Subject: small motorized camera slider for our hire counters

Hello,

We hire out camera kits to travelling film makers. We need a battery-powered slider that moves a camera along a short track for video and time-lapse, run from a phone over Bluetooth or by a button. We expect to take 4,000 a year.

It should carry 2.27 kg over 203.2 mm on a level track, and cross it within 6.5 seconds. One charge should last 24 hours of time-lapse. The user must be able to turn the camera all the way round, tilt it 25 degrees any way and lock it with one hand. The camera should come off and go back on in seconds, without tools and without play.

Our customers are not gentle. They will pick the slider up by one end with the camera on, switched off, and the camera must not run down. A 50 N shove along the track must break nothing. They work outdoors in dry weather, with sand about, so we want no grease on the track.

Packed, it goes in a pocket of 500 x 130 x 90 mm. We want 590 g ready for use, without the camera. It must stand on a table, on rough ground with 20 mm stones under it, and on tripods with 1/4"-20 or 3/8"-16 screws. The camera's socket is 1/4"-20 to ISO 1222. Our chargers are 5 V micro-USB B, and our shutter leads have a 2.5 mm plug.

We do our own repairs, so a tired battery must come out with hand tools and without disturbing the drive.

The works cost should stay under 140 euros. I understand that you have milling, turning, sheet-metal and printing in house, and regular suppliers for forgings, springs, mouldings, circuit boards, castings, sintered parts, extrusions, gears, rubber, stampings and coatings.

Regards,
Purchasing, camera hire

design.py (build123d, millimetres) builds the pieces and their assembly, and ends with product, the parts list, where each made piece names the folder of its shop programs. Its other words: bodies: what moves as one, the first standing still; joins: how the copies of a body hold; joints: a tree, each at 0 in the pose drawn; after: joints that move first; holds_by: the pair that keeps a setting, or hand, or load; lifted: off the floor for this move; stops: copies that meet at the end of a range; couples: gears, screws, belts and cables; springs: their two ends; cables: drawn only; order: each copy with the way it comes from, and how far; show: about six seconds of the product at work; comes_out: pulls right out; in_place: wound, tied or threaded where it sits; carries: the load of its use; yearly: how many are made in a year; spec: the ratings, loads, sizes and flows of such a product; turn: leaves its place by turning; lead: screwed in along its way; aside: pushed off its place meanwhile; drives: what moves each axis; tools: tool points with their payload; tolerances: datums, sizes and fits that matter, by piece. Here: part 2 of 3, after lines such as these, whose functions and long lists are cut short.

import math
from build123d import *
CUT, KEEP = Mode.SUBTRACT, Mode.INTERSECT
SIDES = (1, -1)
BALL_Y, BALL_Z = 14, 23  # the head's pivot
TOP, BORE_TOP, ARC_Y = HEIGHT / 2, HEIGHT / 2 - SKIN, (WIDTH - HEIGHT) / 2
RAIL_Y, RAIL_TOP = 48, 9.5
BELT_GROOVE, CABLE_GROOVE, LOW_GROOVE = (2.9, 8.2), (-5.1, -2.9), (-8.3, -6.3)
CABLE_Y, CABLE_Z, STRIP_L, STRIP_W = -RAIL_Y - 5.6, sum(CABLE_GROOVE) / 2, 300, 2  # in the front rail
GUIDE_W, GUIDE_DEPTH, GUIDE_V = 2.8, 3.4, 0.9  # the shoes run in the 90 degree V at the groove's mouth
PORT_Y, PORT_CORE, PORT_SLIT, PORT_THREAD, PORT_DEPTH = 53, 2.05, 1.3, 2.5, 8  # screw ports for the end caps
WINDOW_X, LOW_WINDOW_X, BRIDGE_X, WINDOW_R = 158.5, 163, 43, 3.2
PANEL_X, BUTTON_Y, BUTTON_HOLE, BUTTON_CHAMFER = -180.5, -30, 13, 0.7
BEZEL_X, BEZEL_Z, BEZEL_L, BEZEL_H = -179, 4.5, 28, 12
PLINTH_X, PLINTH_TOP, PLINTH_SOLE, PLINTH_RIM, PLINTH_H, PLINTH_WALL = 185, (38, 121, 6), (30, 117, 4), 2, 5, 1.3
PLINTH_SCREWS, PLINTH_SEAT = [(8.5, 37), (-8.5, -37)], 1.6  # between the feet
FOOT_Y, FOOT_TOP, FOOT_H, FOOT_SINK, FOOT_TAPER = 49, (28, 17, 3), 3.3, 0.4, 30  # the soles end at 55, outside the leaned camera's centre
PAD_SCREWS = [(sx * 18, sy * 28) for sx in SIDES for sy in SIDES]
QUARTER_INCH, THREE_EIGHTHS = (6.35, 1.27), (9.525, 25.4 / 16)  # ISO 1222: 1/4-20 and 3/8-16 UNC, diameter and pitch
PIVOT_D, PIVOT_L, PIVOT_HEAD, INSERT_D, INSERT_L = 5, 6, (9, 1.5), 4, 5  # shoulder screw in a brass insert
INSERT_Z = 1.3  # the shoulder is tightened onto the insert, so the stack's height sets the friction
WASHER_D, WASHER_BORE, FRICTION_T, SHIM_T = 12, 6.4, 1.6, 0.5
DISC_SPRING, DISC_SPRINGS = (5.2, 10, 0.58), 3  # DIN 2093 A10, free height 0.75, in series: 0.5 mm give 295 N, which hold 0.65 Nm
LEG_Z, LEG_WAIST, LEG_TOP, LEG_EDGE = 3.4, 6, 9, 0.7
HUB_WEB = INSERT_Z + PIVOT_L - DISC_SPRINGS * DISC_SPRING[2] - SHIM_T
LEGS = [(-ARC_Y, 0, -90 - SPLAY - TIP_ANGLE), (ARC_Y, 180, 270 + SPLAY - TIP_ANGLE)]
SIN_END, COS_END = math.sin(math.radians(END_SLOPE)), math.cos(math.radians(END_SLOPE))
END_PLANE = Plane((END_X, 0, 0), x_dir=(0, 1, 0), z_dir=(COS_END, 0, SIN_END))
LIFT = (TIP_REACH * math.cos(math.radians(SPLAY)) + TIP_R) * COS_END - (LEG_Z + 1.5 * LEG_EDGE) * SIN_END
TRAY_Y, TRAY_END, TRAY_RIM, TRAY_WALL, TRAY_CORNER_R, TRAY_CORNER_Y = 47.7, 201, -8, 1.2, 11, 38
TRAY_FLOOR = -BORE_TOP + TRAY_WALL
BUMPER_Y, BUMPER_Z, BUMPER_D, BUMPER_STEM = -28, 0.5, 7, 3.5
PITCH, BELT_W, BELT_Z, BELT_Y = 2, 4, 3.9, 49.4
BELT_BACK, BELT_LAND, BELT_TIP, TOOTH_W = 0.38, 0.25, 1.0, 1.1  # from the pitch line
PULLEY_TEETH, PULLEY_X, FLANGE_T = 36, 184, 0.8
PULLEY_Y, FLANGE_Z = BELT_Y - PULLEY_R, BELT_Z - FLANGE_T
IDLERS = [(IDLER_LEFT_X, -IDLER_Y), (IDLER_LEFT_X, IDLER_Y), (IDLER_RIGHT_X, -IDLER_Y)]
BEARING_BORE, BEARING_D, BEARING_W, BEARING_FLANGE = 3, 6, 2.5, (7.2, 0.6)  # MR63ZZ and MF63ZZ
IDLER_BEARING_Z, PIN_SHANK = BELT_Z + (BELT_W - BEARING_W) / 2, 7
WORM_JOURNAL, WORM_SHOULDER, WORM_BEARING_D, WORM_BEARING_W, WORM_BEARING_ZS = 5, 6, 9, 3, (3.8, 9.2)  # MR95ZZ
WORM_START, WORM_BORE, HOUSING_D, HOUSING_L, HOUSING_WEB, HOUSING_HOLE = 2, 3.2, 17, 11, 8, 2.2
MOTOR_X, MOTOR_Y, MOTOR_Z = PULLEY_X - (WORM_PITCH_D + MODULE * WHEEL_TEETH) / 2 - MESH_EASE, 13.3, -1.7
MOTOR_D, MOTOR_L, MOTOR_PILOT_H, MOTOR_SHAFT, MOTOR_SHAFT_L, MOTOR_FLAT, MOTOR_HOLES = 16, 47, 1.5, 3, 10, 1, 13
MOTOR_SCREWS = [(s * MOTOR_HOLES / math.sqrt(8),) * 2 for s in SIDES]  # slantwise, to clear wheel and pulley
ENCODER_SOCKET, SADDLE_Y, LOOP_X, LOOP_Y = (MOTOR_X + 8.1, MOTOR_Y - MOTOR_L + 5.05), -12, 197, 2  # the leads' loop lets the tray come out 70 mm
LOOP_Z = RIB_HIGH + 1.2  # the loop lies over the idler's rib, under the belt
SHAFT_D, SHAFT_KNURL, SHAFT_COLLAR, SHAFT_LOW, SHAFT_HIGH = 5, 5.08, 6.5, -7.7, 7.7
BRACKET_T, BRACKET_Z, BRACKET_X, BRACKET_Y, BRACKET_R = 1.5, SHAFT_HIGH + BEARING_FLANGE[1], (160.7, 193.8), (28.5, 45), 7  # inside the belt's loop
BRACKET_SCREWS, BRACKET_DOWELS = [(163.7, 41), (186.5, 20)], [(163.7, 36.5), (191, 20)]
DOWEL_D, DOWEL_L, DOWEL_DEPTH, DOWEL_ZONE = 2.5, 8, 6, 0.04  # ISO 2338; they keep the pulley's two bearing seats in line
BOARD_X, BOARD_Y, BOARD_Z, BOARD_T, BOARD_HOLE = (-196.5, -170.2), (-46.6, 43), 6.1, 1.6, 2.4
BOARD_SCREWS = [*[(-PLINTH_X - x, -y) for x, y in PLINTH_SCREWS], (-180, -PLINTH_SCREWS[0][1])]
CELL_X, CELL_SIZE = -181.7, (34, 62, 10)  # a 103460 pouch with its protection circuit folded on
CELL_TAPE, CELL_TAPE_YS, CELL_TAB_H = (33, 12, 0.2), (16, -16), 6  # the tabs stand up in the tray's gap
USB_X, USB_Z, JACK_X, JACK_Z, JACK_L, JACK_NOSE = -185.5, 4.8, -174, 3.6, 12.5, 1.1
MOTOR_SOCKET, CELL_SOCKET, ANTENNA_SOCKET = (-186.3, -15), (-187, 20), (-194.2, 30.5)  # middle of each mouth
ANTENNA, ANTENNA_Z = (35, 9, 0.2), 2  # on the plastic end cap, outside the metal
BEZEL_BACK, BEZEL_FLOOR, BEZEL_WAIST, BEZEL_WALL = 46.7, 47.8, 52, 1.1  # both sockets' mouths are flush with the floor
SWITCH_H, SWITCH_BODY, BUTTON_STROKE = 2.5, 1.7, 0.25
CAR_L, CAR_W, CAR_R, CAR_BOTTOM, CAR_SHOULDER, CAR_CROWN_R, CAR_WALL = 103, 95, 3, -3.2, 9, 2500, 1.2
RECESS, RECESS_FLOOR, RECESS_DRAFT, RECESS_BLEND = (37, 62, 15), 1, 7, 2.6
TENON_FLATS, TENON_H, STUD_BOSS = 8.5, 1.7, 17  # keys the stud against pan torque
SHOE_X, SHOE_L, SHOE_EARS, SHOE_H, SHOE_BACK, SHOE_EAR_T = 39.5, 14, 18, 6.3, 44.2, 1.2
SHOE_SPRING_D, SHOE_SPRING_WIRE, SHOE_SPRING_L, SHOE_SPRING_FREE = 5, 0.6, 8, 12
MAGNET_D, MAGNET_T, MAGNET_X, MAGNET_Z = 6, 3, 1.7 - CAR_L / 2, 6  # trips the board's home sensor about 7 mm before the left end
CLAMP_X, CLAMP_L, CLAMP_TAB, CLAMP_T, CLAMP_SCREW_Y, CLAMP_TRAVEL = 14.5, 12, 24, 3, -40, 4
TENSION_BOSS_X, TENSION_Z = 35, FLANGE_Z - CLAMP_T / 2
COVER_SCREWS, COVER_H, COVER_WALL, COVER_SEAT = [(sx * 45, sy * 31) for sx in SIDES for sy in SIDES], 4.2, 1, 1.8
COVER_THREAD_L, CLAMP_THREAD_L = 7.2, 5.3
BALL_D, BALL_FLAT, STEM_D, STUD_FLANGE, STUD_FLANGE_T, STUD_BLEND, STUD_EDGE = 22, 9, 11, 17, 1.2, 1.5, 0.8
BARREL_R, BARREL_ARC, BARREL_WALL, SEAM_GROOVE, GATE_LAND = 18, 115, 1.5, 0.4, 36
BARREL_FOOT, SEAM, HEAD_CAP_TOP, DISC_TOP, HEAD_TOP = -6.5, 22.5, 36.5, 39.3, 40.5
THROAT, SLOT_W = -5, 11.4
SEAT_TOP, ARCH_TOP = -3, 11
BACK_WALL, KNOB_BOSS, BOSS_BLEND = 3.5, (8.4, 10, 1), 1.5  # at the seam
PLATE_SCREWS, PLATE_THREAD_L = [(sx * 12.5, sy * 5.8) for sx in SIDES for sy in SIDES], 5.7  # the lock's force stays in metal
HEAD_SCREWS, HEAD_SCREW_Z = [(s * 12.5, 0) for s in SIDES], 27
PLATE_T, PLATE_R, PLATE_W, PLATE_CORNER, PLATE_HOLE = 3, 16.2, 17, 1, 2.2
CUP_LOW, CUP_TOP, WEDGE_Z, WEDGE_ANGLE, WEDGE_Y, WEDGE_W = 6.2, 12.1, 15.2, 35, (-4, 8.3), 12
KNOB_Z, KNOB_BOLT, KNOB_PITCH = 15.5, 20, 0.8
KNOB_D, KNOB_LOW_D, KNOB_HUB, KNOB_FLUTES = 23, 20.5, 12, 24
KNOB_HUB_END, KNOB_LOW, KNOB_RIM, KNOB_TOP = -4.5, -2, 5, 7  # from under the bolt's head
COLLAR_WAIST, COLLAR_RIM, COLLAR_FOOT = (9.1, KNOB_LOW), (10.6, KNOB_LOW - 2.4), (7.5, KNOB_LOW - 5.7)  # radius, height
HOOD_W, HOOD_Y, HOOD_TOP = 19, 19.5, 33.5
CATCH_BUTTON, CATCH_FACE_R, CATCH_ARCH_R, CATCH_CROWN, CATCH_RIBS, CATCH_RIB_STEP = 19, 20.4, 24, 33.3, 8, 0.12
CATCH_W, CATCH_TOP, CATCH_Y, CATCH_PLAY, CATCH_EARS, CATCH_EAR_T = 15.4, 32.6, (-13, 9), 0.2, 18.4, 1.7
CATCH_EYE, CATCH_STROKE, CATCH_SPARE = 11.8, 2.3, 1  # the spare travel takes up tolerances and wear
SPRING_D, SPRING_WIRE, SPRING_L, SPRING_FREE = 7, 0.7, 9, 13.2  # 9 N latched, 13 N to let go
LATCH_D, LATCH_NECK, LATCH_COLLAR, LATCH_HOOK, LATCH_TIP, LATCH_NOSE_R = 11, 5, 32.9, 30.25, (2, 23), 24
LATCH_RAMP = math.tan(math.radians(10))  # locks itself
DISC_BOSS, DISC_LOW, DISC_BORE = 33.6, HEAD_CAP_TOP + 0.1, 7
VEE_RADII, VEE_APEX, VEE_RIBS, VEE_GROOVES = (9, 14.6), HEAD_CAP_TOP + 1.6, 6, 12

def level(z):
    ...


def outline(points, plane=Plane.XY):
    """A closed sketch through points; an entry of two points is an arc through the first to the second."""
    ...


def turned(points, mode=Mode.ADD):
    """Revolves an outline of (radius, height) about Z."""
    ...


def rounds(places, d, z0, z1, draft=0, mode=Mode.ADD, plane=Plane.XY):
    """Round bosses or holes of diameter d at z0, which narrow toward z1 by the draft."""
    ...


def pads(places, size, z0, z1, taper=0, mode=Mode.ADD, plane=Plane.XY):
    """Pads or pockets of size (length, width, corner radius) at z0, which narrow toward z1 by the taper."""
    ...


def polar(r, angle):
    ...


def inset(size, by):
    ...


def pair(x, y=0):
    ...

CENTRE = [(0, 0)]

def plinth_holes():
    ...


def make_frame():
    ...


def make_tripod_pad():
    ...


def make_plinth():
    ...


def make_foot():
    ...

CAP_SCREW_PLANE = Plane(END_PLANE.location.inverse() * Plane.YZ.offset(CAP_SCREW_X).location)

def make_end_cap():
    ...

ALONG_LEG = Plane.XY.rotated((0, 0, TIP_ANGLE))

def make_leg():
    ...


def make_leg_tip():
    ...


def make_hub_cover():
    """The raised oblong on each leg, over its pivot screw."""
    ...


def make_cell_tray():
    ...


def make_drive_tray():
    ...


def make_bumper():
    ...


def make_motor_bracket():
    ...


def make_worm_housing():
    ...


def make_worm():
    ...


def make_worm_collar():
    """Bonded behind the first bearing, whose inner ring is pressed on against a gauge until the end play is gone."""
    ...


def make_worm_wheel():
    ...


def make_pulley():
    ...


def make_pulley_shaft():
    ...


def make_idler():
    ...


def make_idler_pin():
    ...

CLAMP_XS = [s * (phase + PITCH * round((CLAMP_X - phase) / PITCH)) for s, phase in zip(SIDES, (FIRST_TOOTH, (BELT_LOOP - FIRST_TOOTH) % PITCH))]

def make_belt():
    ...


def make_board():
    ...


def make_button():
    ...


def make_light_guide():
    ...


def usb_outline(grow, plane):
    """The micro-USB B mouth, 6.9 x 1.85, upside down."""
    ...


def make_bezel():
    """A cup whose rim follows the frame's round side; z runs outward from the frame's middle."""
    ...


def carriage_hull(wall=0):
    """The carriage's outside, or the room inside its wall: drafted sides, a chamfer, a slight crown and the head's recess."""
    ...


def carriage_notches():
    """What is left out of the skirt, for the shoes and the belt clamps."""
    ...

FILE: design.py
def carriage_casting():
    spring = SHOE_BACK - SHOE_SPRING_L / 2
    with BuildPart() as seats:  # a channel for each shoe's spring, whose end is the shoe's backstop, and a cradle for the magnet
        pads(pair(SHOE_X, spring - 1.15), (SHOE_SPRING_D + 3.6, SHOE_SPRING_L + 1.4, 0.5), TOP, CAR_BOTTOM, 1)
        pads(pair(SHOE_X, spring + 0.9), (SHOE_SPRING_D + 0.5, SHOE_SPRING_L + 2, 0), CAR_BOTTOM, TOP, 1, CUT)
        pads(pair(SHOE_X, spring - 1), (1.5, SHOE_SPRING_L - 1, 0), TOP, SHOE_SPRING_D / 2 + 0.2, 1)
        pads([(MAGNET_X + 1, 0)], (MAGNET_T + 1.6, MAGNET_D + 3.2, 0), TOP, MAGNET_Z - MAGNET_D / 2, 1)
        cradle = [(MAGNET_D / 2 + 0.15, 0), (MAGNET_D / 2 + 0.03, MAGNET_Z)]
        extrude(outline([*cradle, ((0, MAGNET_Z + cradle[1][0]), (-cradle[1][0], MAGNET_Z)), (-cradle[0][0], 0)], Plane.YZ.offset(MAGNET_X)),
                2 * MAGNET_T, dir=(1, 0, 0), mode=CUT)
    with BuildPart() as inside:  # bosses and ribs
        add(seats.part)
        rounds(COVER_SCREWS, 6, TOP, CAR_BOTTOM, 1.5)
        pads([(math.copysign(CAR_L / 2 - 3, x), y) for x, y in COVER_SCREWS], (7, 2.2, 0), TOP, CAR_BOTTOM + 1, 1.5)
        pads(pair(TENSION_BOSS_X, 3.9 - SHOE_BACK), (5.6, 8.3, 1), TOP, CAR_BOTTOM + 1, 1.5)
        pads(pair(TENSION_BOSS_X, -SHOE_BACK - 0.7), (4.6, 4, 0), TOP, CAR_BOTTOM + SHOE_H + 0.4, 1.5)
        pads(pair(SHOE_X + 4.5, 2.25 - SHOE_BACK), (2.4, 5, 0.8), TOP, CAR_BOTTOM + 1, 1.5)
        pads(pair(CLAMP_X, CLAMP_SCREW_Y), (9, 5.6, 2), TOP, FLANGE_Z, 1.5)
        rounds([(0, BALL_Y)], STUD_BOSS, RECESS_FLOOR, CAR_BOTTOM, 5)
        pads([(0, BALL_Y)], (CAR_L, 2, 0), TOP, CAR_BOTTOM + 0.5, 1.5)
        for s in SIDES:
            extrude(outline([(s * 20, CAR_BOTTOM), (s * 53, CAR_BOTTOM), (s * 53, 7)], Plane.XZ.offset(-BALL_Y)), 2, both=True, mode=CUT)
        pads(CENTRE, (2, RECESS[1] - 2, 0), RECESS_FLOOR, CAR_BOTTOM + 0.5, 3)
        add(carriage_hull(CAR_WALL / 2), mode=KEEP)
    with BuildPart() as casting:
        add(carriage_hull())
        add(carriage_hull(CAR_WALL), mode=CUT)
        add(carriage_notches(), mode=CUT)
        add(inside.part)
        with BuildSketch(Plane((0, BALL_Y, RECESS_FLOOR), x_dir=(1, 0, 0), z_dir=(0, 0, -1))):
            Circle(STEM_D / 2 + 0.15)
            Rectangle(TENON_FLATS + 0.25, 2 * STEM_D, mode=KEEP)
        extrude(amount=TENON_H + 0.2, taper=2, mode=CUT)
        rounds([(0, BALL_Y)], 5.8, RECESS_FLOOR, CAR_BOTTOM, 3, CUT)
    return casting.part


def make_carriage():
    with BuildPart() as carriage:
        add(carriage_casting())
        tapped(COVER_SCREWS, 2.5, 0.45, CAR_BOTTOM, COVER_THREAD_L)
        tapped(pair(CLAMP_X, CLAMP_SCREW_Y), 2.5, 0.45, FLANGE_Z, CLAMP_THREAD_L)
        for s in SIDES:  # thread for the tension screw, and the way to it for the key
            rounds([(CLAMP_SCREW_Y, TENSION_Z)], 3, s * (TENSION_BOSS_X - 4), s * CAR_L / 2, mode=CUT, plane=Plane.YZ)
            rounds([(CLAMP_SCREW_Y, TENSION_Z)], 3.3, s * (TENSION_BOSS_X + 5), s * CAR_L / 2, mode=CUT, plane=Plane.YZ)
    return carriage.part


def tapped(places, d, pitch, z, depth):
    """Blind tapped holes from z, drilled two pitches deeper; a negative depth runs down."""
    rounds(places, d, z, z + depth, mode=CUT)
    rounds(places, d - pitch, z, z + depth + math.copysign(2 * pitch, depth), mode=CUT)


def make_undercover():
    """Its rim lies at z = 0"""
    size, floor = (CAR_L, CAR_W, CAR_R), COVER_WALL - COVER_H
    with BuildPart() as cover:
        pads(CENTRE, size, 0, -COVER_H, 15)
        pads(CENTRE, inset(size, COVER_WALL + 0.2), 0, floor, 15, CUT)
        rounds(COVER_SCREWS, 7.8, floor, 0, 1)
        pads([(math.copysign(CAR_L / 2 - 2.8, x), y) for x, y in COVER_SCREWS], (3.2, 5, 0), floor, 0)
        pads(pair(SHOE_X, SHOE_BACK - SHOE_SPRING_L / 2), (1, SHOE_SPRING_L - 2, 0), floor, 0, 1)  # under the springs
        rounds(COVER_SCREWS, 5.3, -COVER_H, -COVER_SEAT, 1, CUT)
        rounds(COVER_SCREWS, 2.9, -COVER_H, 0, mode=CUT)
        rounds(pair(CLAMP_X, CLAMP_SCREW_Y), 4, -COVER_H, 0, mode=CUT)  # for the keys of the clamps' and the stud's screws
        rounds([(0, BALL_Y)], 5.5, -COVER_H, 0, mode=CUT)
    return cover.part


def make_shoe():
    """Ears behind the skirt, a spigot for the spring, 45 degree flanks and ends for the rail's V, and a tongue that
    stands clear in the groove and lands only under overload; z runs outward from the frame's middle"""
    face, tongue = RAIL_Y - 0.3, GUIDE_W - 0.4
    flanks = GUIDE_W + 2 * (GUIDE_V + RAIL_Y - face)
    root = face + (flanks - tongue) / 2
    with BuildPart() as shoe:
        pads(CENTRE, (SHOE_EARS, SHOE_H, 0.5), SHOE_BACK, SHOE_BACK + SHOE_EAR_T)
        pads(CENTRE, (SHOE_L, SHOE_H, 0), SHOE_BACK + SHOE_EAR_T, face)
        pads(CENTRE, (SHOE_L, flanks, 0), face, root, 45)
        pads(CENTRE, (SHOE_L - flanks + tongue, tongue, 0), root, root + 1.2)
        chamfer(shoe.edges().group_by(Axis.Z)[-1], 0.3)
        rounds(CENTRE, SHOE_SPRING_D - 2 * SHOE_SPRING_WIRE - 0.2, SHOE_BACK, SHOE_BACK - 1.8, 6)
    return shoe.part


def make_shoe_spring():
    return ring(SHOE_SPRING_D - 2 * SHOE_SPRING_WIRE, SHOE_SPRING_D, SHOE_SPRING_L)


def make_belt_clamp():
    """A slotted tab, which the skirt keeps straight, and a toothed slit that takes the belt from above before the carriage enters the frame"""
    top, back = BELT_Z + BELT_W, -BELT_Y - BELT_BACK - 0.02
    with BuildPart() as clamp:
        pads([(0, CLAMP_SCREW_Y - 1.1)], (CLAMP_TAB, 9.4, 0.5), FLANGE_Z - CLAMP_T, FLANGE_Z)
        pads([(0, 2 - RAIL_Y)], (CLAMP_L, 3.2, 0), FLANGE_Z - CLAMP_T, FLANGE_Z)
        pads([(0, -RAIL_Y - 0.75)], (CLAMP_L, 5.1, 0), FLANGE_Z, top, 0.6)
        with BuildSketch(level(BELT_Z)):  # GT2 teeth
            with Locations((0, back + 0.45)):
                Rectangle(CLAMP_L + 2, 0.9)
            with Locations((0, 0.42 - BELT_Y)), GridLocations(PITCH, 0, 7, 1):
                Circle(0.62)
        extrude(amount=BELT_W, mode=CUT)
        with BuildSketch(level(FLANGE_Z)):
            with Locations((0, CLAMP_SCREW_Y)):
                SlotCenterToCenter(CLAMP_TRAVEL, 2.8)
        extrude(amount=-CLAMP_T, mode=CUT)
    return clamp.part


# ---------------------------------------------------------------- ball head
def on_ball(z, r=BALL_D / 2):
    return (math.sqrt(r * r - z * z), z)


def on_barrel(z, wall=0):
    return (BARREL_R - wall - BARREL_ARC + math.sqrt(BARREL_ARC ** 2 - (z - SEAM) ** 2), z)


def barrel_arc(z0, z1, wall=0):
    return [on_barrel(z0, wall), (on_barrel((z0 + z1) / 2, wall), on_barrel(z1, wall))]


STUD_SEAT, STUD_BALL_R = RECESS_FLOOR - BALL_Z, BALL_D / 2 - 0.02
STUD_NECK = -math.sqrt(STUD_BALL_R ** 2 - STEM_D ** 2 / 4)
STUD_THREAD_L, STUD_HOLLOW = 11, (12, 15)  # the ball is drilled to save weight


def make_ball_stud():
    stem, flange, foot = STEM_D / 2, STUD_SEAT + STUD_FLANGE_T, STUD_SEAT - TENON_H
    with BuildPart() as stud:
        turned([(0, foot), (stem, foot), (stem, STUD_SEAT), (STUD_FLANGE / 2, STUD_SEAT), (STUD_FLANGE / 2, flange),
                (stem, flange), (stem, STUD_NECK), ((STUD_BALL_R, 0), on_ball(BALL_FLAT, STUD_BALL_R)), (0, BALL_FLAT)])
        fillet([e for e in stud.edges().filter_by(GeomType.CIRCLE) if abs(e.radius - stem) < 0.01 and e.center().Z > STUD_SEAT + 0.1], STUD_BLEND)
        fillet(stud.edges().filter_by(GeomType.CIRCLE).filter_by_position(Axis.Z, flange - 0.01, flange + 0.01).sort_by(SortBy.RADIUS)[-1], STUD_EDGE)
        pads(pair(TENON_FLATS / 2 + 2), (4, STEM_D, 0), foot, STUD_SEAT, mode=CUT)
        tapped(CENTRE, 5, 0.8, foot, STUD_THREAD_L)
        rounds(CENTRE, STUD_HOLLOW[0], BALL_FLAT - STUD_HOLLOW[1], BALL_FLAT, mode=CUT)
    return stud.part


def head_room():
    """The inside of the barrel, down to the throat of the ball's seat. The ball bears only on the seat's steep part."""
    r = BALL_D / 2
    with BuildPart() as room:
        turned([(0, THROAT), on_ball(THROAT), (on_ball((THROAT + SEAT_TOP) / 2), on_ball(SEAT_TOP)), (r, SEAT_TOP + 0.8), (r + 0.05, -1),
                *barrel_arc(1, SEAM, BARREL_WALL), (0, SEAM)])
    return room.part


def head_slot():
    """The stem's way when the head folds."""
    half = SLOT_W / 2
    with BuildPart() as slot:
        arch = [(half + 0.3, BARREL_FOOT - 1), (half, 0), ((0, STEM_D / 2 + 0.02), (-half, 0)), (-half - 0.3, BARREL_FOOT - 1)]
        extrude(outline(arch, Plane.XZ), BARREL_R, dir=(0, -1, 0))
    return slot.part


def seam_groove():
    """The groove between body and cap. It leaves a land behind the knob for the gate"""
    with BuildPart() as groove:
        section = [(BARREL_R - SEAM_GROOVE, SEAM), (BARREL_R + SEAM_GROOVE, SEAM - 2 * SEAM_GROOVE), (BARREL_R + 2 * SEAM_GROOVE, SEAM)]
        revolve(outline(section, Plane.XZ.rotated((0, 0, 90 + GATE_LAND / 2))).faces(), Axis.Z, 360 - GATE_LAND)
    return groove.part


def head_body_casting():
    with BuildPart() as barrel:
        turned([(0, BARREL_FOOT), *barrel_arc(BARREL_FOOT, SEAM), (0, SEAM)])
        fillet(barrel.edges().group_by(Axis.Z)[0], 2.2)
        add(seam_groove(), mode=CUT)
    with BuildPart() as arch:  # leads the seat's hoop force over the slot, and takes the wedge's push on the cup
        pads([(0, -BARREL_R)], (2 * BARREL_R, 2 * (BARREL_R - PLATE_SCREWS[0][1]), 0), -1, ARCH_TOP, 1)
        pads(CENTRE, (BALL_D + 0.6, BALL_D + 0.6, 7.5), ARCH_TOP, -1, 1, CUT)
    with BuildPart() as back:  # the knob's boss, and the thick wall that leads its push to the screw bosses
        for y, z0, z1 in ((PLATE_SCREWS[0][1], -1, SEAM - PLATE_T), (PLATE_W / 2 + 0.5, SEAM - PLATE_T, SEAM)):
            pads([(0, BARREL_R)], (2 * BARREL_R, 2 * (BARREL_R - y), 0), z0, z1, 1)
        with BuildSketch(level(SEAM)):
            Circle(BARREL_R - BACK_WALL)
            with Locations((0, BALL_D / 2 + 5.6)):
                RectangleRounded(*KNOB_BOSS, mode=CUT)
            for step in (-BOSS_BLEND, BOSS_BLEND):  # blends the boss into the wall
                offset(amount=step)
        extrude(amount=-SEAM - 1, taper=1.2, mode=CUT)
    with BuildPart() as body:
        add(barrel.part)
        add(head_room(), mode=CUT)
        add([arch.part, back.part])
        for x, y in PLATE_SCREWS:  # screw bosses, which also guide the cup
            pads([(BALL_D / 2 + 5.1, 0)], (10, 5.6, 2.4), -1, SEAM - PLATE_T, 1.2, plane=Plane.XY.rotated((0, 0, math.degrees(math.atan2(y, x)))))
        add(barrel.part, mode=KEEP)
        turned([(0, THROAT), on_ball(THROAT), (BALL_D / 2 + 0.3, BARREL_FOOT), (0, BARREL_FOOT)], CUT)
        add(head_slot(), mode=CUT)
    return body.part


def make_head_body():
    with BuildPart() as body:
        add(head_body_casting())
        tapped(PLATE_SCREWS, 2, 0.4, SEAM - PLATE_T, -PLATE_THREAD_L)
        rounds([(0, KNOB_Z)], 5, 0, -BARREL_R, mode=CUT, plane=Plane.XZ)
    return body.part


def on_ramp(y):
    return (y, WEDGE_Z - y * math.tan(math.radians(WEDGE_ANGLE)))


def make_clamp_cup():
    """Sits on the ball; three ramps between fences carry the wedge, and its nose keeps it from turning"""
    r, top = BALL_D / 2, SEAM - PLATE_T - 0.7
    with BuildPart() as cup:
        turned([(0, CUP_LOW), (r, CUP_LOW), (r, CUP_LOW + 2.5), (r - 1.4, CUP_TOP), (0, CUP_TOP)])
        pads([(0, 2 - r)], (7, 4.1, 0.5), CUP_LOW, ARCH_TOP - 1, 0.6)
        with BuildPart() as ramps:
            pads(pair(WEDGE_W / 2 - 0.7), (4.4, 11.6, 0.5), CUP_LOW + 2, top, 0.6)
            pads(CENTRE, (3.4, 11.6, 0.5), CUP_LOW + 2, top, 0.6)
            slope = Plane((0, 0, WEDGE_Z), z_dir=(0, *polar(1, 90 - WEDGE_ANGLE)))
            split(bisect_by=slope.offset(1.2), keep=Keep.BOTTOM)
            extrude(outline([on_ramp(-r), on_ramp(r), (r, SEAM + 1), (-r, SEAM + 1)], Plane.YZ), WEDGE_W / 2 + 0.25, both=True, mode=CUT)
        turned([(0, r), (on_ball(BALL_FLAT), on_ball(CUP_LOW)), (0, CUP_LOW)], CUT)
    return cup.part


def wedge_section():
    (toe, heel), top, low = WEDGE_Y, SEAM - PLATE_T, on_ramp(-WEDGE_Y[0])
    with BuildSketch() as section:
        Polygon(on_ramp(toe), low, (heel, low[1]), (heel, top), (toe, top), align=None)
        fillet(section.vertices(), 0.5)
    return section.sketch


def make_wedge():
    with BuildPart() as wedge:
        extrude(Plane.YZ * wedge_section(), WEDGE_W / 2, both=True)
    return wedge.part


def make_thrust_plate():
    with BuildPart() as plate:
        with BuildSketch() as blank:
            Circle(PLATE_R)
            Rectangle(3 * PLATE_R, PLATE_W, mode=KEEP)
            fillet(blank.vertices(), PLATE_CORNER)
        extrude(amount=PLATE_T)
        rounds(PLATE_SCREWS, PLATE_HOLE, 0, PLATE_T, mode=CUT)
        rounds(HEAD_SCREWS, 2.5, 0, PLATE_T, mode=CUT)
    return plate.part


def vees(count, z, flat, short=0, mode=Mode.ADD):
    """Radial 90 degree ribs or grooves that rise from z, and stop at a flat of this width"""
    half = VEE_APEX - z
    with BuildPart(mode=Mode.PRIVATE) as vee:
        with BuildSketch(level(z)), Locations((sum(VEE_RADII) / 2, 0)):
            SlotCenterToCenter(VEE_RADII[1] - VEE_RADII[0] - short, 2 * half)
        extrude(amount=half - flat / 2, taper=45)
    add([Rot(0, 0, 90 + 360 * k / count) * vee.part for k in range(count)], mode=mode)


def make_head_cap():
    back, ears = CATCH_Y[1], CATCH_SPARE + CATCH_EAR_T + CATCH_STROKE
    with BuildPart() as brow:  # the raised frame round the release button, which blends into the barrel above it
        pads([(0, -BARREL_R)], (CATCH_BUTTON + 3.8, 16, 0), SEAM, HEAD_CAP_TOP - 0.4, 10)
        fillet(brow.edges().group_by(Axis.Z)[-1].filter_by(Axis.Y), 3)
        turned([(0, SEAM), (BARREL_R + 0.8, SEAM), (BARREL_R + 0.4, CATCH_CROWN + 0.9), (BARREL_R - 1, HEAD_CAP_TOP - 0.5), (0, HEAD_CAP_TOP - 0.5)], KEEP)
    with BuildPart() as cap:
        pads([(0, HOOD_Y - 5)], (HOOD_W, 10, 2), SEAM, HOOD_TOP, 1.5)
        fillet(cap.edges().group_by(Axis.Z)[-1], 1)
        turned([(0, SEAM), *barrel_arc(SEAM, HEAD_CAP_TOP), (0, HEAD_CAP_TOP)])
        add(brow.part)
        extrude(button_section(CATCH_PLAY), BARREL_R, dir=(0, -1, 0), mode=CUT)
        # ways for the catch, its ears and its spring, and coring
        pads(CENTRE, (CATCH_W + 2 * CATCH_PLAY, 2 * (back + CATCH_STROKE), 0), SEAM, CATCH_TOP, 0.6, CUT)
        pads([(0, back + CATCH_STROKE - ears / 2)], (CATCH_EARS + 0.6, ears, 0), SEAM, CATCH_TOP, 0.6, CUT)
        pads([(0, back + SPRING_L / 2)], (SPRING_D + 0.6, SPRING_L + 0.1, 0), SEAM, SEAM + SPRING_D + 0.5, 0.6, CUT)
        pads(pair(6.6, 15.2), (2.6, 5, 0.8), SEAM, HOOD_TOP - 2, 0.6, CUT)
        rounds(PLATE_SCREWS, 4.1, SEAM, HEAD_CAP_TOP - 2.4, 0.6, CUT)  # the plate's screw heads key the cap
        rounds(HEAD_SCREWS, 5.2, HEAD_CAP_TOP, HEAD_SCREW_Z, 0.6, CUT)
        rounds(HEAD_SCREWS, 2.8, SEAM, HEAD_SCREW_Z, mode=CUT)
        with Locations((0, 0, HEAD_CAP_TOP)):  # guides the camera screw's head, and then the disc's boss
            CounterSinkHole(LATCH_D / 2 + 0.1, LATCH_D / 2 + 0.7, HEAD_CAP_TOP - CATCH_TOP, 90)
        vees(VEE_RIBS, HEAD_CAP_TOP, 0.6, 0.8)
    return cap.part


def button_section(play=0):
    """The release button's trapezoid at its back; with play, its opening in the cap."""
    back = CATCH_Y[0] + (CATCH_STROKE + 0.4 if play else 0)
    lean = math.tan(math.radians(0.6))
    with BuildSketch(Plane((0, back, SEAM), x_dir=(1, 0, 0), z_dir=(0, -1, -lean))) as section:
        with Locations((0, -1)):
            Trapezoid(CATCH_BUTTON + 2 * play + 0.4, CATCH_CROWN - SEAM + 1 + play, 80, align=(Align.CENTER, Align.MIN))
        fillet(section.vertices().group_by(Axis.Y)[-1], 1)
    return section.sketch


def on_hook(r):
    """The cone on the back of the camera screw's head."""
    return (r, LATCH_HOOK + (LATCH_D / 2 - r) * LATCH_RAMP)


def make_catch():
    """Pushed in, its eye comes in line with the camera screw's head and lets it go."""
    (front, back), low, eye = CATCH_Y, SEAM + CATCH_PLAY, [(0, -CATCH_STROKE)]
    rise, reach = (CATCH_CROWN - low) / CATCH_RIBS, LATCH_D / 2 + CATCH_SPARE + 0.2
    grip = [(CATCH_FACE_R - k * CATCH_RIB_STEP - up * 0.03, low + (k + up) * rise) for k in range(CATCH_RIBS) for up in (0, 1)]
    with BuildPart() as room:  # its roof is the ramp round the eye
        turned([(0, SEAM), (BARREL_R, SEAM), (BARREL_R, on_hook(reach)[1]), (reach + CATCH_STROKE, on_hook(reach)[1]), (0, on_hook(-CATCH_STROKE)[1])])
        pads([(0, -2.5)], (CATCH_W - 3, 24, 1), SEAM, CATCH_TOP, 0.6, KEEP)
    with BuildPart() as catch:
        extrude(button_section(), BARREL_R, dir=(0, -1, 0))
        turned([(0, low), *grip, (0, CATCH_CROWN)], KEEP)
        rounds([(0, CATCH_CROWN - CATCH_ARCH_R - 0.05)], 2 * CATCH_ARCH_R, 0, 2 * BARREL_R, mode=KEEP, plane=Plane.XZ)
        pads([(0, (front + back - 0.5) / 2)], (CATCH_W, back - front + 0.5, 0), low, CATCH_TOP, 0.6)
        pads([(0, back - CATCH_EAR_T / 2)], (CATCH_EARS, CATCH_EAR_T, 0), low, CATCH_TOP, 0.6)
        add(Pos(*eye[0]) * room.part, mode=CUT)
        rounds(eye, CATCH_EYE, LATCH_HOOK, CATCH_TOP, mode=CUT)
        rounds(eye, CATCH_EYE + 0.8, CATCH_TOP, CATCH_TOP - 1, 27, CUT)
    return catch.part


def make_catch_spring():
    return ring(SPRING_D - 2 * SPRING_WIRE, SPRING_D, SPRING_L)


def disc_profile():
    """From the boss's face round the rim to the top."""
    boss = LATCH_D / 2
    return [(boss - 0.2, DISC_BOSS), (boss, DISC_BOSS + 0.2), (boss, DISC_LOW), (on_barrel(DISC_LOW)[0] - 0.3, DISC_LOW),
            on_barrel(DISC_LOW + 0.3), on_barrel(DISC_TOP)]


def make_camera_disc():
    bore = DISC_BORE / 2
    with BuildPart() as disc:
        turned([*disc_profile(), (bore, DISC_TOP), (bore, DISC_BOSS + 0.3), (bore + 0.3, DISC_BOSS)])
        vees(VEE_GROOVES, DISC_LOW, 0.08, mode=CUT)
    return disc.part


def make_camera_pad():
    with BuildPart() as pad:
        rounds(CENTRE, 2 * on_barrel(DISC_TOP)[0] - 0.4, DISC_TOP, HEAD_TOP, 9)
        rounds(CENTRE, DISC_BORE + 2, DISC_TOP, HEAD_TOP, mode=CUT)
        pads([(0, y) for y in range(-14, 15, 2)], (2 * BARREL_R, 0.8, 0), HEAD_TOP, HEAD_TOP - 0.25, 20, CUT)
    return pad.part


def camera_screw_profile():
    """From the tip: 1/4-20 UNC, 4.5 proud (ISO 1222), its relief, a knurled seat in the disc, a collar, the catch's neck, the hook and the nose."""
    thread, seat, head, neck, tip = QUARTER_INCH[0] / 2, DISC_BORE / 2 + 0.02, LATCH_D / 2, LATCH_NECK / 2, HEAD_TOP + 4.5
    return [(0, tip), (thread - 0.8, tip), (thread, tip - 0.8), (thread, HEAD_TOP), (2.35, HEAD_TOP), (2.35, HEAD_TOP - 2), (seat - 0.2, HEAD_TOP - 2),
            (seat, HEAD_TOP - 2.4), (seat, DISC_BOSS), (head, DISC_BOSS), (head, LATCH_COLLAR), (neck, LATCH_COLLAR), on_hook(neck), on_hook(head),
            (head, LATCH_HOOK - 0.5), LATCH_TIP, (0, LATCH_TIP[1])]


def make_camera_screw():
    *stem, land, tip, end = camera_screw_profile()
    nose = RadiusArc(land, tip, LATCH_NOSE_R, mode=Mode.PRIVATE) @ 0.5
    with BuildPart() as screw:
        turned([*stem, land, ((nose.X, nose.Y), tip), end])
    return screw.part


def knob_outside():
    r, low, hub = KNOB_D / 2, KNOB_LOW_D / 2, KNOB_HUB / 2
    lean = math.degrees(math.atan2(r - low, KNOB_RIM - KNOB_LOW))
    with BuildPart() as knob:
        turned([(0, KNOB_HUB_END), (hub - 0.3, KNOB_HUB_END), (hub - 0.07, KNOB_HUB_END + 0.4), (hub - 0.07, KNOB_LOW), (hub + 0.3, KNOB_RIM - 1.4),
                (low - 1.3, KNOB_RIM - 1.4), (low - 1.1, KNOB_LOW), (low + 0.3, KNOB_LOW), (r, KNOB_RIM), (r - 0.9, KNOB_RIM + 0.7),
                ((r / 2, KNOB_TOP - 0.3), (2, KNOB_TOP)), (0, KNOB_TOP)])
        with PolarLocations(r + 0.45, KNOB_FLUTES, 180 / KNOB_FLUTES), Locations(Pos(0, 0, KNOB_RIM) * Rot(0, lean - 3, 0)):
            Cylinder(0.9, 2 * (KNOB_RIM - KNOB_LOW) + 2, mode=CUT)
    return knob.part


def make_knob():
    with BuildPart() as knob:
        add(knob_outside())
        add(make_knob_bolt(), mode=CUT)
    return knob.part

def make_knob_collar():
    hub, (rim, high), (_, foot) = KNOB_HUB / 2, COLLAR_RIM, COLLAR_FOOT
    with BuildPart() as collar:
        turned([(hub, KNOB_LOW), COLLAR_WAIST, COLLAR_RIM, (rim - 0.1, high - 0.5), COLLAR_FOOT, (4.4, foot), (4.4, KNOB_HUB_END - 0.5), (hub, KNOB_HUB_END - 0.2)])
        turned([(hub + 1, KNOB_LOW), (hub + 2.2, KNOB_LOW), (hub + 2.1, high - 0.6), (hub + 1.1, high - 0.6)], CUT)  # coring
    return collar.part


# ---------------------------------------------------------------- bought parts
def ring(bore, d, height):
    with BuildPart() as part:
        rounds(CENTRE, d, 0, height)
        rounds(CENTRE, bore, 0, height, mode=CUT)
    return part.part


def hex_socket(key, top, depth):
    extrude(outline([polar(key / math.sqrt(3), 60 * k) for k in range(6)], level(top)), depth, dir=(0, 0, -1), mode=CUT)


def shank(d, length):
    return [(0, -length), (0.38 * d, -length), (d / 2, 0.12 * d - length), (d / 2, 0)]


def button_screw(d, length, head, high, key):
    """ISO 7380."""
    with BuildPart() as screw:
        turned([*shank(d, length), (head / 2, 0), (head / 2, 0.15 * high), ((0.4 * head, 0.66 * high), (0.65 * key, high)), (0, high)])
        hex_socket(key, high, 0.65 * high)
    return screw.part


def pan_screw(body, head, high):
    with BuildPart() as screw:
        turned([*body, (head / 2, 0), (head / 2, high / 2), ((0.44 * head, 0.8 * high), (0.32 * head, high)), (0, high)])
        for size in ((2.2, 0.5, 0), (0.5, 2.2, 0)):
            pads(CENTRE, size, high - 1, high, mode=CUT)
    return screw.part


def tapping_screw(length):
    return pan_screw([(0, -length), (0.2, -length), (1.1, 1.76 - length), (1.1, 0)], 4.2, 1.83)


def set_screw(d, length, key):
    """ISO 4026."""
    with BuildPart() as screw:
        turned([*shank(d, length), (0, 0)])
        hex_socket(key, 0, 0.6 * d)
    return screw.part


def make_cover_screw():
    return button_screw(2.5, 8, 4.7, 1.4, 1.5)


def make_pad_screw():
    return button_screw(3, 6, 5.7, 1.65, 2)


def make_pivot_screw():
    """Its shoulder ends at z = 0."""
    head, top = PIVOT_HEAD[0] / 2, PIVOT_L + PIVOT_HEAD[1]
    with BuildPart() as screw:
        turned([*shank(3, INSERT_L), (PIVOT_D / 2, 0), (PIVOT_D / 2, PIVOT_L), (head, PIVOT_L), (head, top - 0.3), (head - 0.3, top), (0, top)])
        hex_socket(2.5, top, 2)
    return screw.part


def make_stud_screw():
    return button_screw(5, 12, 9.5, 2.75, 3)


def make_post_screw():
    return tapping_screw(9.5)


def cap_screw(length):
    """ISO 4762, M2."""
    with BuildPart() as screw:
        turned([*shank(2, length), (1.9, 0), (1.9, 1.8), (1.75, 2), (0, 2)])
        hex_socket(1.5, 2, 1.1)
    return screw.part


def make_motor_screw():
    return cap_screw(16)


def make_plate_screw():
    return cap_screw(8)


def make_tension_screw():
    return set_screw(3, 12, 1.5)


def make_knob_bolt():
    with BuildPart() as bolt:
        turned([*shank(5, KNOB_BOLT), (0, 0)])
        with BuildSketch():
            RegularPolygon(4, 6, major_radius=False)
        extrude(amount=3.5)
    return bolt.part


def make_insert():
    with BuildPart() as insert:
        rounds(CENTRE, INSERT_D, -INSERT_L, 0)
        rounds(CENTRE, 3, -INSERT_L, 0, mode=CUT)
    return insert.part


def make_friction_washer():
    return ring(WASHER_BORE, WASHER_D, FRICTION_T)


def make_disc_spring():
    return ring(*DISC_SPRING)


def make_shim():
    return ring(PIVOT_D + 0.1, DISC_SPRING[1], SHIM_T)


def make_dowel():
    with BuildPart() as dowel:
        rounds(CENTRE, DOWEL_D, 0, DOWEL_L)
        chamfer(dowel.edges().filter_by(GeomType.CIRCLE), 0.2)
    return dowel.part


def make_magnet():
    with BuildPart() as magnet:
        rounds(CENTRE, MAGNET_D, 0, MAGNET_T)
        chamfer(magnet.edges().filter_by(GeomType.CIRCLE), 0.15)
    return magnet.part


def make_clamp_washer():
    return ring(2.7, 6, 0.5)


def inner_race(bore, width):
    with BuildPart() as inner:
        add(ring(bore, bore + 1, width))
        chamfer(inner.edges().filter_by(GeomType.CIRCLE).group_by(SortBy.RADIUS)[0], 0.15)
    return inner.part


def outer_race(bore, d, width):
    """With its balls and shields."""
    with BuildPart() as outer:
        add(ring(bore + 1.1, d, width))
        for z in (0, width - 0.25):
            rounds(CENTRE, d - 0.8 - (d - bore - 3) / 4, z, z + 0.25, mode=CUT)
    return outer.part


def make_inner_ring():
    return inner_race(BEARING_BORE, BEARING_W)


def make_outer_ring():
    return outer_race(BEARING_BORE, BEARING_D, BEARING_W)


def make_worm_inner_ring():
    return inner_race(WORM_JOURNAL, WORM_BEARING_W)


def make_worm_outer_ring():
    return outer_race(WORM_JOURNAL, WORM_BEARING_D, WORM_BEARING_W)


def make_top_inner_ring():
    return make_inner_ring()


def make_top_outer_ring():
    with BuildPart() as outer:
        add(make_outer_ring())
        add(ring(BEARING_D, *BEARING_FLANGE))
    return outer.part


def make_gearmotor():
    """Gearhead, coreless motor and encoder behind the front face at z = 0; the encoder's board has a tab for its socket."""
    r, pilot = MOTOR_D / 2, (WORM_BEARING_D - 0.03) / 2
    with BuildPart() as motor:
        turned([(0, MOTOR_PILOT_H), (pilot, MOTOR_PILOT_H), (pilot, 0), (r, 0), (r, -15), (r - 0.4, -15.4), (r, -15.8), (r, 6 - MOTOR_L),
                (r - 0.5, 6 - MOTOR_L), (r - 0.5, -MOTOR_L), (0, -MOTOR_L)])
        pads([(r - 1, 0)], (11.5, 11.5, 1), -MOTOR_L, 1 - MOTOR_L)
        rounds(CENTRE, MOTOR_SHAFT + 0.05, -8, MOTOR_PILOT_H, mode=CUT)
        rounds(MOTOR_SCREWS, 2, -4.5, 0, mode=CUT)
    return motor.part


def make_gearmotor_shaft():
    with BuildPart() as shaft:
        rounds(CENTRE, MOTOR_SHAFT - 0.02, -8, MOTOR_SHAFT_L)
        chamfer(shaft.edges().group_by(Axis.Z)[-1], 0.3)
        pads([(0, MOTOR_FLAT + 1)], (MOTOR_SHAFT, 2, 0), MOTOR_PILOT_H, MOTOR_SHAFT_L, mode=CUT)
    return shaft.part


def make_cell():
    with BuildPart() as cell:
        pads(CENTRE, (*CELL_SIZE[:2], 0), 0, CELL_SIZE[2])
        fillet(cell.edges().filter_by(Axis.Y), 2.5)
    return cell.part


def make_cell_tape():
    """Stretch-release strip: pulled out by its tab at x = 0, it lets the cell go"""
    length, width, thick = CELL_TAPE
    with BuildPart() as tape:
        pads([(length / 2, 0)], (length, width, 0), 0, thick)
        pads([(thick / 2, 0)], (thick, width, 0), 0, CELL_TAB_H)
    return tape.part


def make_cable_strip():
    """Foam, 3 mm high when free, that keeps the motor's cables in their groove"""
    with BuildPart() as strip:
        pads(CENTRE, (STRIP_L, STRIP_W, 0), *CABLE_GROOVE)
    return strip.part


def make_usb_socket():
    """Mouth at z = 0, body below."""
    with BuildPart() as socket:
        extrude(usb_outline(BOARD_Z - USB_Z - 0.925, Plane.XY), 5.2, dir=(0, 0, -1))
        extrude(usb_outline(0, Plane.XY), 3.6, dir=(0, 0, -1), mode=CUT)
    return socket.part


def make_usb_tongue():
    with BuildPart() as tongue:
        extrude(usb_outline(0, level(-3.6)), 0.4, dir=(0, 0, 1))
        pads([(0, -0.3)], (5, 0.6, 0), -3.6, -0.6)
    return tongue.part


def make_shutter_jack():
    """Takes the whole 12 mm of a 2.5 mm plug."""
    with BuildPart() as jack:
        pads(CENTRE, (5, 2 * (BOARD_Z - JACK_Z), 0), -JACK_L, -JACK_NOSE)
        rounds(CENTRE, 4.2, -JACK_NOSE, 0)
        rounds(CENTRE, 2.6, -JACK_L, 0, mode=CUT)
    return jack.part


def header(width, depth, high):
    """A side-entry socket that hangs from z = 0, its mouth at y = 0 facing -Y, with a keyway."""
    with BuildPart() as socket:
        pads([(0, depth / 2)], (width, depth, 0), -high, 0)
        pads(CENTRE, (width - 1.6, 6, 0), 0.8 - high, -0.6, mode=CUT)
        pads(CENTRE, (2, 6, 0), -high, -1, mode=CUT)
    return socket.part


def plug(width, high):
    with BuildPart() as housing:
        pads(CENTRE, (width - 1.57, 6, 0), 0.8 - high, -0.6)
        pads([(0, 1)], (1.9, 4, 0), -high, -1)
    return housing.part


def make_motor_socket():
    return header(10.75, 4.05, 4.25)


def make_motor_plug():
    return plug(10.75, 4.25)


def make_encoder_socket():
    return make_motor_socket()


def make_antenna():
    with BuildPart() as antenna:
        pads(CENTRE, (*ANTENNA[:2], 1), -ANTENNA[2], 0)
    return antenna.part


def make_antenna_socket():
    """U.FL; hangs from z = 0."""
    with BuildPart() as socket:
        pads(CENTRE, (2.6, 2.6, 0), -0.35, 0)
        rounds(CENTRE, 2, -1.25, -0.35)
    return socket.part


def make_antenna_plug():
    """U.FL; its spring fingers grip the socket."""
    with BuildPart() as housing:
        rounds(CENTRE, 2.7, -2.4, -0.35)
        pads([(0, -1.9)], (1.8, 2.2, 0), -2.4, -1)
        rounds(CENTRE, 1.97, -1.25, -0.35, mode=CUT)
    return housing.part


def make_cell_socket():
    return header(7, 4.05, 4.25)


def make_cell_plug():
    return plug(7, 4.25)


def make_switch():
    with BuildPart() as switch:
        pads(CENTRE, (4.2, 3.2, 0), 0, SWITCH_BODY)
        rounds(CENTRE, 2.3, 1 - BUTTON_STROKE, SWITCH_BODY, mode=CUT)
    return switch.part


def make_switch_plunger():
    with BuildPart() as plunger:
        rounds(CENTRE, 2.2, 1, SWITCH_H)
    return plunger.part


def make_camera():
    """The load: a mirrorless camera, its ISO 1222 socket at the origin"""
    lens = Plane((3, -15, 37.5), x_dir=(1, 0, 0), z_dir=(0, -1, 0))
    with BuildPart() as camera:
        pads([(-15.5, 0)], (125, 32, 6), 0, 67)
        pads([(-59, -14)], (36, 36, 13), 0, 60)
        fillet(camera.edges().group_by(Axis.Z)[-1], 2)
        extrude(outline([(-26, 66), (29, 66), (17, 89), (-15, 89)], Plane.XZ), 17, both=True)
        pads([(1, 2)], (20, 20, 1), 89, 92)
        rounds([(-35, 0)], 18, 67, 74)
        rounds([(-66, 4)], 18, 67, 70)
        rounds([(-53, -7)], 11, 67, 72)
        rounds([(-58, -21)], 17, 60, 64)
        pads([(-80, 0), (49, 0)], (6, 3, 1), 46, 59)
        for d, start, end in ((66, 0, 8), (62, 8, 24), (64, 24, 50), (62, 50, 58)):
            rounds(CENTRE, d, start, end, plane=lens)
        rounds(CENTRE, 52, 58, 55, mode=CUT, plane=lens)
        rounds(CENTRE, 38, 55, 49, 50, CUT, lens)
        rounds(CENTRE, QUARTER_INCH[0], 0, 6.5, mode=CUT)
    return camera.part


# ---------------------------------------------------------------- assembly
BASE = Pos(0, 0, LIFT)
DOWN = Rot(180, 0, 0)
ENDS = [BASE * Rot(0, 0, turn) for turn in (0, 180)]  # right, left
CAPS = [end * END_PLANE.location for end in ENDS]
PIVOTS = [cap * Pos(x, 0, 0) for cap in CAPS for x, _, _ in LEGS]
LEG_PLACES = [cap * Pos(x, 0, 0) * Rot(0, 0, standing) for cap in CAPS for x, _, standing in LEGS]
LEG_NAMES = ["right front leg", "right rear leg", "left rear leg", "left front leg"]
TO_FRONT, TO_REAR = Rot(90, 0, 0), Rot(-90, 0, 0)
SHAFT = BASE * Pos(PULLEY_X, PULLEY_Y, 0)
MOTOR = BASE * Pos(MOTOR_X, MOTOR_Y, MOTOR_Z) * TO_REAR
HEAD = BASE * Pos(0, BALL_Y, BALL_Z)
KNOB = HEAD * Pos(0, WEDGE_Y[1] + KNOB_BOLT, KNOB_Z) * TO_REAR
SWITCH = BASE * Pos(PANEL_X, BUTTON_Y, BOARD_Z + BOARD_T)
USB = BASE * Pos(USB_X, 0.1 - BEZEL_FLOOR, USB_Z) * TO_FRONT
MOTOR_SOCKETS = [BASE * Pos(*MOTOR_SOCKET, BOARD_Z), BASE * Pos(*ENCODER_SOCKET, MOTOR_Z) * Rot(0, -90, 0) * Rot(0, 0, 180)]
SPRING_Z = SEAM + SPRING_D / 2 + 0.1

if __name__ == "__main__":
    plinth, foot, end_cap, leg, leg_tip, hub_cover = make_plinth(), make_foot(), make_end_cap(), make_leg(), make_leg_tip(), make_hub_cover()
    bumper, idler, idler_pin, shoe, belt_clamp = make_bumper(), make_idler(), make_idler_pin(), make_shoe(), make_belt_clamp()
    cover_screw, pad_screw, post_screw = make_cover_screw(), make_pad_screw(), make_post_screw()
    inner_ring, outer_ring = make_inner_ring(), make_outer_ring()
    bearings = [*[BASE * Pos(x, y, IDLER_BEARING_Z) for x, y in IDLERS], SHAFT * Pos(0, 0, SHAFT_LOW - BEARING_W)]
    assembly = Compound(children=[
        BASE * make_frame(),  # Frame-1
        BASE * Pos(0, 0, -TOP) * make_tripod_pad(),  # Tripod pad-1
        *[BASE * Pos(x, y, -BORE_TOP) * pad_screw for x, y in PAD_SCREWS],  # Pad screw
        *[end * Pos(PLINTH_X, 0, -TOP) * plinth for end in ENDS],  # Plinth
        *[BASE * Pos(x, y, -TOP - PLINTH_SEAT) * DOWN * post_screw for x, y in plinth_holes()],  # Plinth screw
        *[end * Pos(PLINTH_X, s * FOOT_Y, -TOP - PLINTH_H) * foot for end in ENDS for s in SIDES],  # Foot
        *[cap * end_cap for cap in CAPS],  # End cap
        *[cap * CAP_SCREW_PLANE.location * Pos(s * PORT_Y, 0, 0) * cover_screw for cap in CAPS for s in SIDES],  # Cap screw
        *[pivot * Pos(0, 0, INSERT_Z) * make_insert() for pivot in PIVOTS],  # Insert
        *[pivot * Pos(0, 0, LEG_Z - FRICTION_T) * make_friction_washer() for pivot in PIVOTS],  # Friction washer
        *[place * leg for place in LEG_PLACES],  # Leg
        *[place * leg_tip for place in LEG_PLACES],  # Leg tip
        *[pivot * Pos(0, 0, HUB_WEB) * make_shim() for pivot in PIVOTS],  # Shim
        *[pivot * Pos(0, 0, HUB_WEB + SHIM_T + k * DISC_SPRING[2]) * make_disc_spring() for k in range(DISC_SPRINGS) for pivot in PIVOTS],  # Disc spring
        *[pivot * Pos(0, 0, INSERT_Z) * make_pivot_screw() for pivot in PIVOTS],  # Pivot screw
        *[place * ALONG_LEG.location * hub_cover for place in LEG_PLACES],  # Hub cover
        BASE * make_cell_tray(),  # Cell tray-1
        BASE * make_drive_tray(),  # Drive tray-1
        *[BASE * Pos(s * (WINDOW_X + 0.06), BUMPER_Y, BUMPER_Z) * Rot(0, -90 * s, 0) * bumper for s in SIDES],  # Bumper
        *[BASE * Pos(x, y, 0) * idler_pin for x, y in IDLERS],  # Idler pin
        *[BASE * Pos(x, y, 0) * idler for x, y in IDLERS],  # Idler
        *[place * inner_ring for place in bearings],  # Inner ring
        *[place * outer_ring for place in bearings],  # Outer ring
        SHAFT * Pos(0, 0, SHAFT_HIGH) * make_top_inner_ring(),  # Top inner ring-1
        SHAFT * Pos(0, 0, SHAFT_HIGH) * make_top_outer_ring(),  # Top outer ring-1
        SHAFT * make_pulley_shaft(),  # Pulley shaft-1
        SHAFT * Pos(0, 0, MOTOR_Z) * make_worm_wheel(),  # Worm wheel-1
        SHAFT * make_pulley(),  # Pulley-1
        BASE * make_motor_bracket(),  # Motor bracket-1
        *[BASE * Pos(x, y, BRACKET_Z - DOWEL_DEPTH) * make_dowel() for x, y in BRACKET_DOWELS],  # Dowel
        *[BASE * Pos(x, y, BRACKET_Z + BRACKET_T) * post_screw for x, y in BRACKET_SCREWS],  # Bracket screw
        MOTOR * make_gearmotor(),  # Gearmotor-1
        MOTOR * make_gearmotor_shaft(),  # Gearmotor shaft-1
        MOTOR_SOCKETS[1] * make_encoder_socket(),  # Encoder socket-1
        *[MOTOR * Pos(x, y, HOUSING_L + BRACKET_T) * make_motor_screw() for x, y in MOTOR_SCREWS],  # Motor screw
        MOTOR * make_worm_housing(),  # Worm housing-1
        *[MOTOR * Pos(0, 0, z) * make_worm_inner_ring() for z in WORM_BEARING_ZS],  # Worm inner ring
        *[MOTOR * Pos(0, 0, z) * make_worm_outer_ring() for z in WORM_BEARING_ZS],  # Worm outer ring
        MOTOR * make_worm(),  # Worm-1
        MOTOR * Pos(0, 0, WORM_START) * make_worm_collar(),  # Worm collar-1
        BASE * make_belt(),  # Belt-1
        BASE * Pos(0, -RAIL_Y - 0.3 - STRIP_W / 2, 0) * make_cable_strip(),  # Cable strip-1
        *[BASE * Pos(0.6 - TRAY_END, y, TRAY_FLOOR) * make_cell_tape() for y in CELL_TAPE_YS],  # Cell tape
        BASE * Pos(CELL_X, 0, TRAY_FLOOR + CELL_TAPE[2]) * make_cell(),  # Cell-1
        BASE * Pos(0, 0, BOARD_Z) * make_board(),  # Board-1
        *[BASE * Pos(x, y, BOARD_Z + BOARD_T) * post_screw for x, y in BOARD_SCREWS],  # Board screw
        USB * make_usb_socket(),  # USB socket-1
        USB * make_usb_tongue(),  # USB tongue-1
        BASE * Pos(JACK_X, -BEZEL_FLOOR, JACK_Z) * TO_FRONT * make_shutter_jack(),  # Shutter jack-1
        MOTOR_SOCKETS[0] * make_motor_socket(),  # Motor socket-1
        *[place * make_motor_plug() for place in MOTOR_SOCKETS],  # Motor plug
        BASE * Pos(*ANTENNA_SOCKET, BOARD_Z) * make_antenna_socket(),  # Antenna socket-1
        BASE * Pos(*ANTENNA_SOCKET, BOARD_Z) * make_antenna_plug(),  # Antenna plug-1
        CAPS[1] * Pos(0, ANTENNA_Z, 0) * make_antenna(),  # Antenna-1
        BASE * Pos(*CELL_SOCKET, BOARD_Z) * Rot(0, 0, 180) * make_cell_socket(),  # Cell socket-1
        BASE * Pos(*CELL_SOCKET, BOARD_Z) * Rot(0, 0, 180) * make_cell_plug(),  # Cell plug-1
        SWITCH * make_switch(),  # Switch-1
        SWITCH * make_switch_plunger(),  # Switch plunger-1
        BASE * Pos(PANEL_X, BUTTON_Y, 0) * make_button(),  # Button-1
        BASE * Pos(PANEL_X, 0, 0) * make_light_guide(),  # Light guide-1
        BASE * Pos(BEZEL_X, 0, BEZEL_Z) * TO_FRONT * make_bezel(),  # Bezel-1
        BASE * make_carriage(),  # Carriage-1
        BASE * Pos(0, 0, CAR_BOTTOM) * make_undercover(),  # Undercover-1
        *[BASE * Pos(x, y, CAR_BOTTOM - COVER_SEAT) * DOWN * cover_screw for x, y in COVER_SCREWS],  # Cover screw
        *[BASE * Pos(s * SHOE_X, 0, 0) * side * shoe for side in (TO_FRONT, TO_REAR) for s in SIDES],  # Shoe
        *[BASE * Pos(s * SHOE_X, SHOE_BACK, 0) * TO_FRONT * make_shoe_spring() for s in SIDES],  # Shoe spring
        BASE * Pos(MAGNET_X, 0, MAGNET_Z) * Rot(0, 90, 0) * make_magnet(),  # Magnet-1
        *[BASE * Pos(x, 0, 0) * belt_clamp for x in CLAMP_XS],  # Belt clamp
        *[BASE * Pos(x, y, FLANGE_Z - CLAMP_T) * DOWN * make_clamp_washer() for x, y in pair(CLAMP_X, CLAMP_SCREW_Y)],  # Clamp washer
        *[BASE * Pos(x, y, FLANGE_Z - CLAMP_T - 0.5) * DOWN * cover_screw for x, y in pair(CLAMP_X, CLAMP_SCREW_Y)],  # Clamp screw
        *[BASE * Pos(x + s * (CLAMP_TAB / 2 + 12), CLAMP_SCREW_Y, TENSION_Z) * Rot(0, 90 * s, 0) * make_tension_screw() for s, x in zip(SIDES, CLAMP_XS)],  # Tension screw
        HEAD * make_ball_stud(),  # Ball stud-1
        BASE * Pos(0, BALL_Y, CAR_BOTTOM) * DOWN * make_stud_screw(),  # Stud screw-1
        HEAD * make_head_body(),  # Head body-1
        HEAD * make_clamp_cup(),  # Clamp cup-1
        HEAD * make_wedge(),  # Wedge-1
        HEAD * Pos(0, 0, SEAM - PLATE_T) * make_thrust_plate(),  # Thrust plate-1
        HEAD * make_head_cap(),  # Head cap-1
        *[HEAD * Pos(x, y, SEAM) * make_plate_screw() for x, y in PLATE_SCREWS],  # Plate screw
        *[HEAD * Pos(x, y, HEAD_SCREW_Z) * cover_screw for x, y in HEAD_SCREWS],  # Head screw
        KNOB * make_knob_bolt(),  # Knob bolt-1
        KNOB * make_knob(),  # Knob-1
        KNOB * make_knob_collar(),  # Knob collar-1
        HEAD * make_catch(),  # Catch-1
        HEAD * Pos(0, CATCH_Y[1], SPRING_Z) * TO_REAR * make_catch_spring(),  # Catch spring-1
        HEAD * make_camera_disc(),  # Camera disc-1
        HEAD * make_camera_pad(),  # Camera pad-1
        HEAD * make_camera_screw(),  # Camera screw-1
        HEAD * Pos(0, 0, HEAD_TOP) * make_camera(),  # Camera-1
    ])


def at(x, y, z):
    return [x, y, z + LIFT]


def copies(name, *numbers):
    return [f"{name}-{n}" for n in numbers]


def made(name, material, finish):
    return {name: {"folder": name.lower().replace(" ", "_"), "material": material, "finish": finish}}


def unit(name, material, finish, grams, **more):
    return {"bought": name, "material": material, "finish": finish, "grams": grams, **more}


def put(names, way, travel=30):
    return {"put": names, "from": list(way), "travel": travel}


def group(name, first, *steps):
    return {"group": name, "steps": [{"put": first}, *steps]}


ABOVE, BELOW, RIGHT, LEFT, FRONT, REAR = (0, 0, 1), (0, 0, -1), (1, 0, 0), (-1, 0, 0), (0, -1, 0), (0, 1, 0)
FOUR, THREE = (1, 2, 3, 4), (1, 2, 3)
LEG_AXES = [(s * COS_END, 0, SIN_END) for s in SIDES for _ in LEGS]
LEG_STOWED = [stowed - standing for _ in SIDES for _, stowed, standing in LEGS]
BLACK, BLACK_PAINT, BLACK_ANODISED = "#1d1d20 plastic", "#1d1d20 paint", "#1d1d20 anodised aluminium"
GEARMOTOR = "coreless DC gear motor 16 mm, 3.7 V 2 W, 10:1, 900 rpm, 20 mNm at 0.77 A, with two-channel Hall encoder"
# Both rings of each bearing are pressed, so all are bought with the wide radial clearance
BEARING, TOP_BEARING, WORM_BEARING = (f"{name}, radial clearance MC5" for name in (
    "ball bearing MR63ZZ 3x6x2.5", "flanged ball bearing MF63ZZ 3x6x2.5", "ball bearing MR95ZZ 5x9x3"))
TACT_SWITCH, USB_SOCKET = "tact switch PTS810 4.2 x 3.2, 1.6 N", "micro-USB B socket Molex 105017"
CARRIAGE = ["Carriage-1", "Undercover-1", "Stud screw-1", "Magnet-1", *copies("Cover screw", *FOUR), *copies("Shoe", *FOUR),
            *[f"{name}-{n}" for name in ("Shoe spring", "Belt clamp", "Clamp washer", "Clamp screw", "Tension screw") for n in (1, 2)]]


def motor_lead(inward, up):
    """From the encoder's plug round the service loop, along the front rail and up to the board's plug."""
    x, y = ENCODER_SOCKET[0] + 2.2, ENCODER_SOCKET[1] + 3
    z, plug_x = CABLE_Z + up, MOTOR_SOCKET[0] - 1 + inward
    way = [((x, y, z), REAR), ((x + inward, LOOP_Y, LOOP_Z), REAR), (((x + LOOP_X) / 2, LOOP_Y + (LOOP_X - x) / 2 - inward, LOOP_Z), RIGHT),
           ((LOOP_X - inward, LOOP_Y, LOOP_Z), FRONT),
           ((LOOP_X - inward, -TRAY_CORNER_Y + 8, CABLE_Z), FRONT), ((LOOP_X - inward, CABLE_Y + 7, CABLE_Z), FRONT),
           ((LOOP_X - 7, CABLE_Y + inward, CABLE_Z), LEFT), ((0, CABLE_Y + inward, CABLE_Z), LEFT),
           ((MOTOR_SOCKET[0] + 7, CABLE_Y + inward, CABLE_Z), LEFT), ((plug_x, CABLE_Y + 8, CABLE_Z), REAR),
           ((plug_x, -27, BOARD_Z - 2), REAR), ((plug_x, MOTOR_SOCKET[1] - 3, BOARD_Z - 2), REAR)]
    return [["frame", at(*point), heading] for point, heading in way]
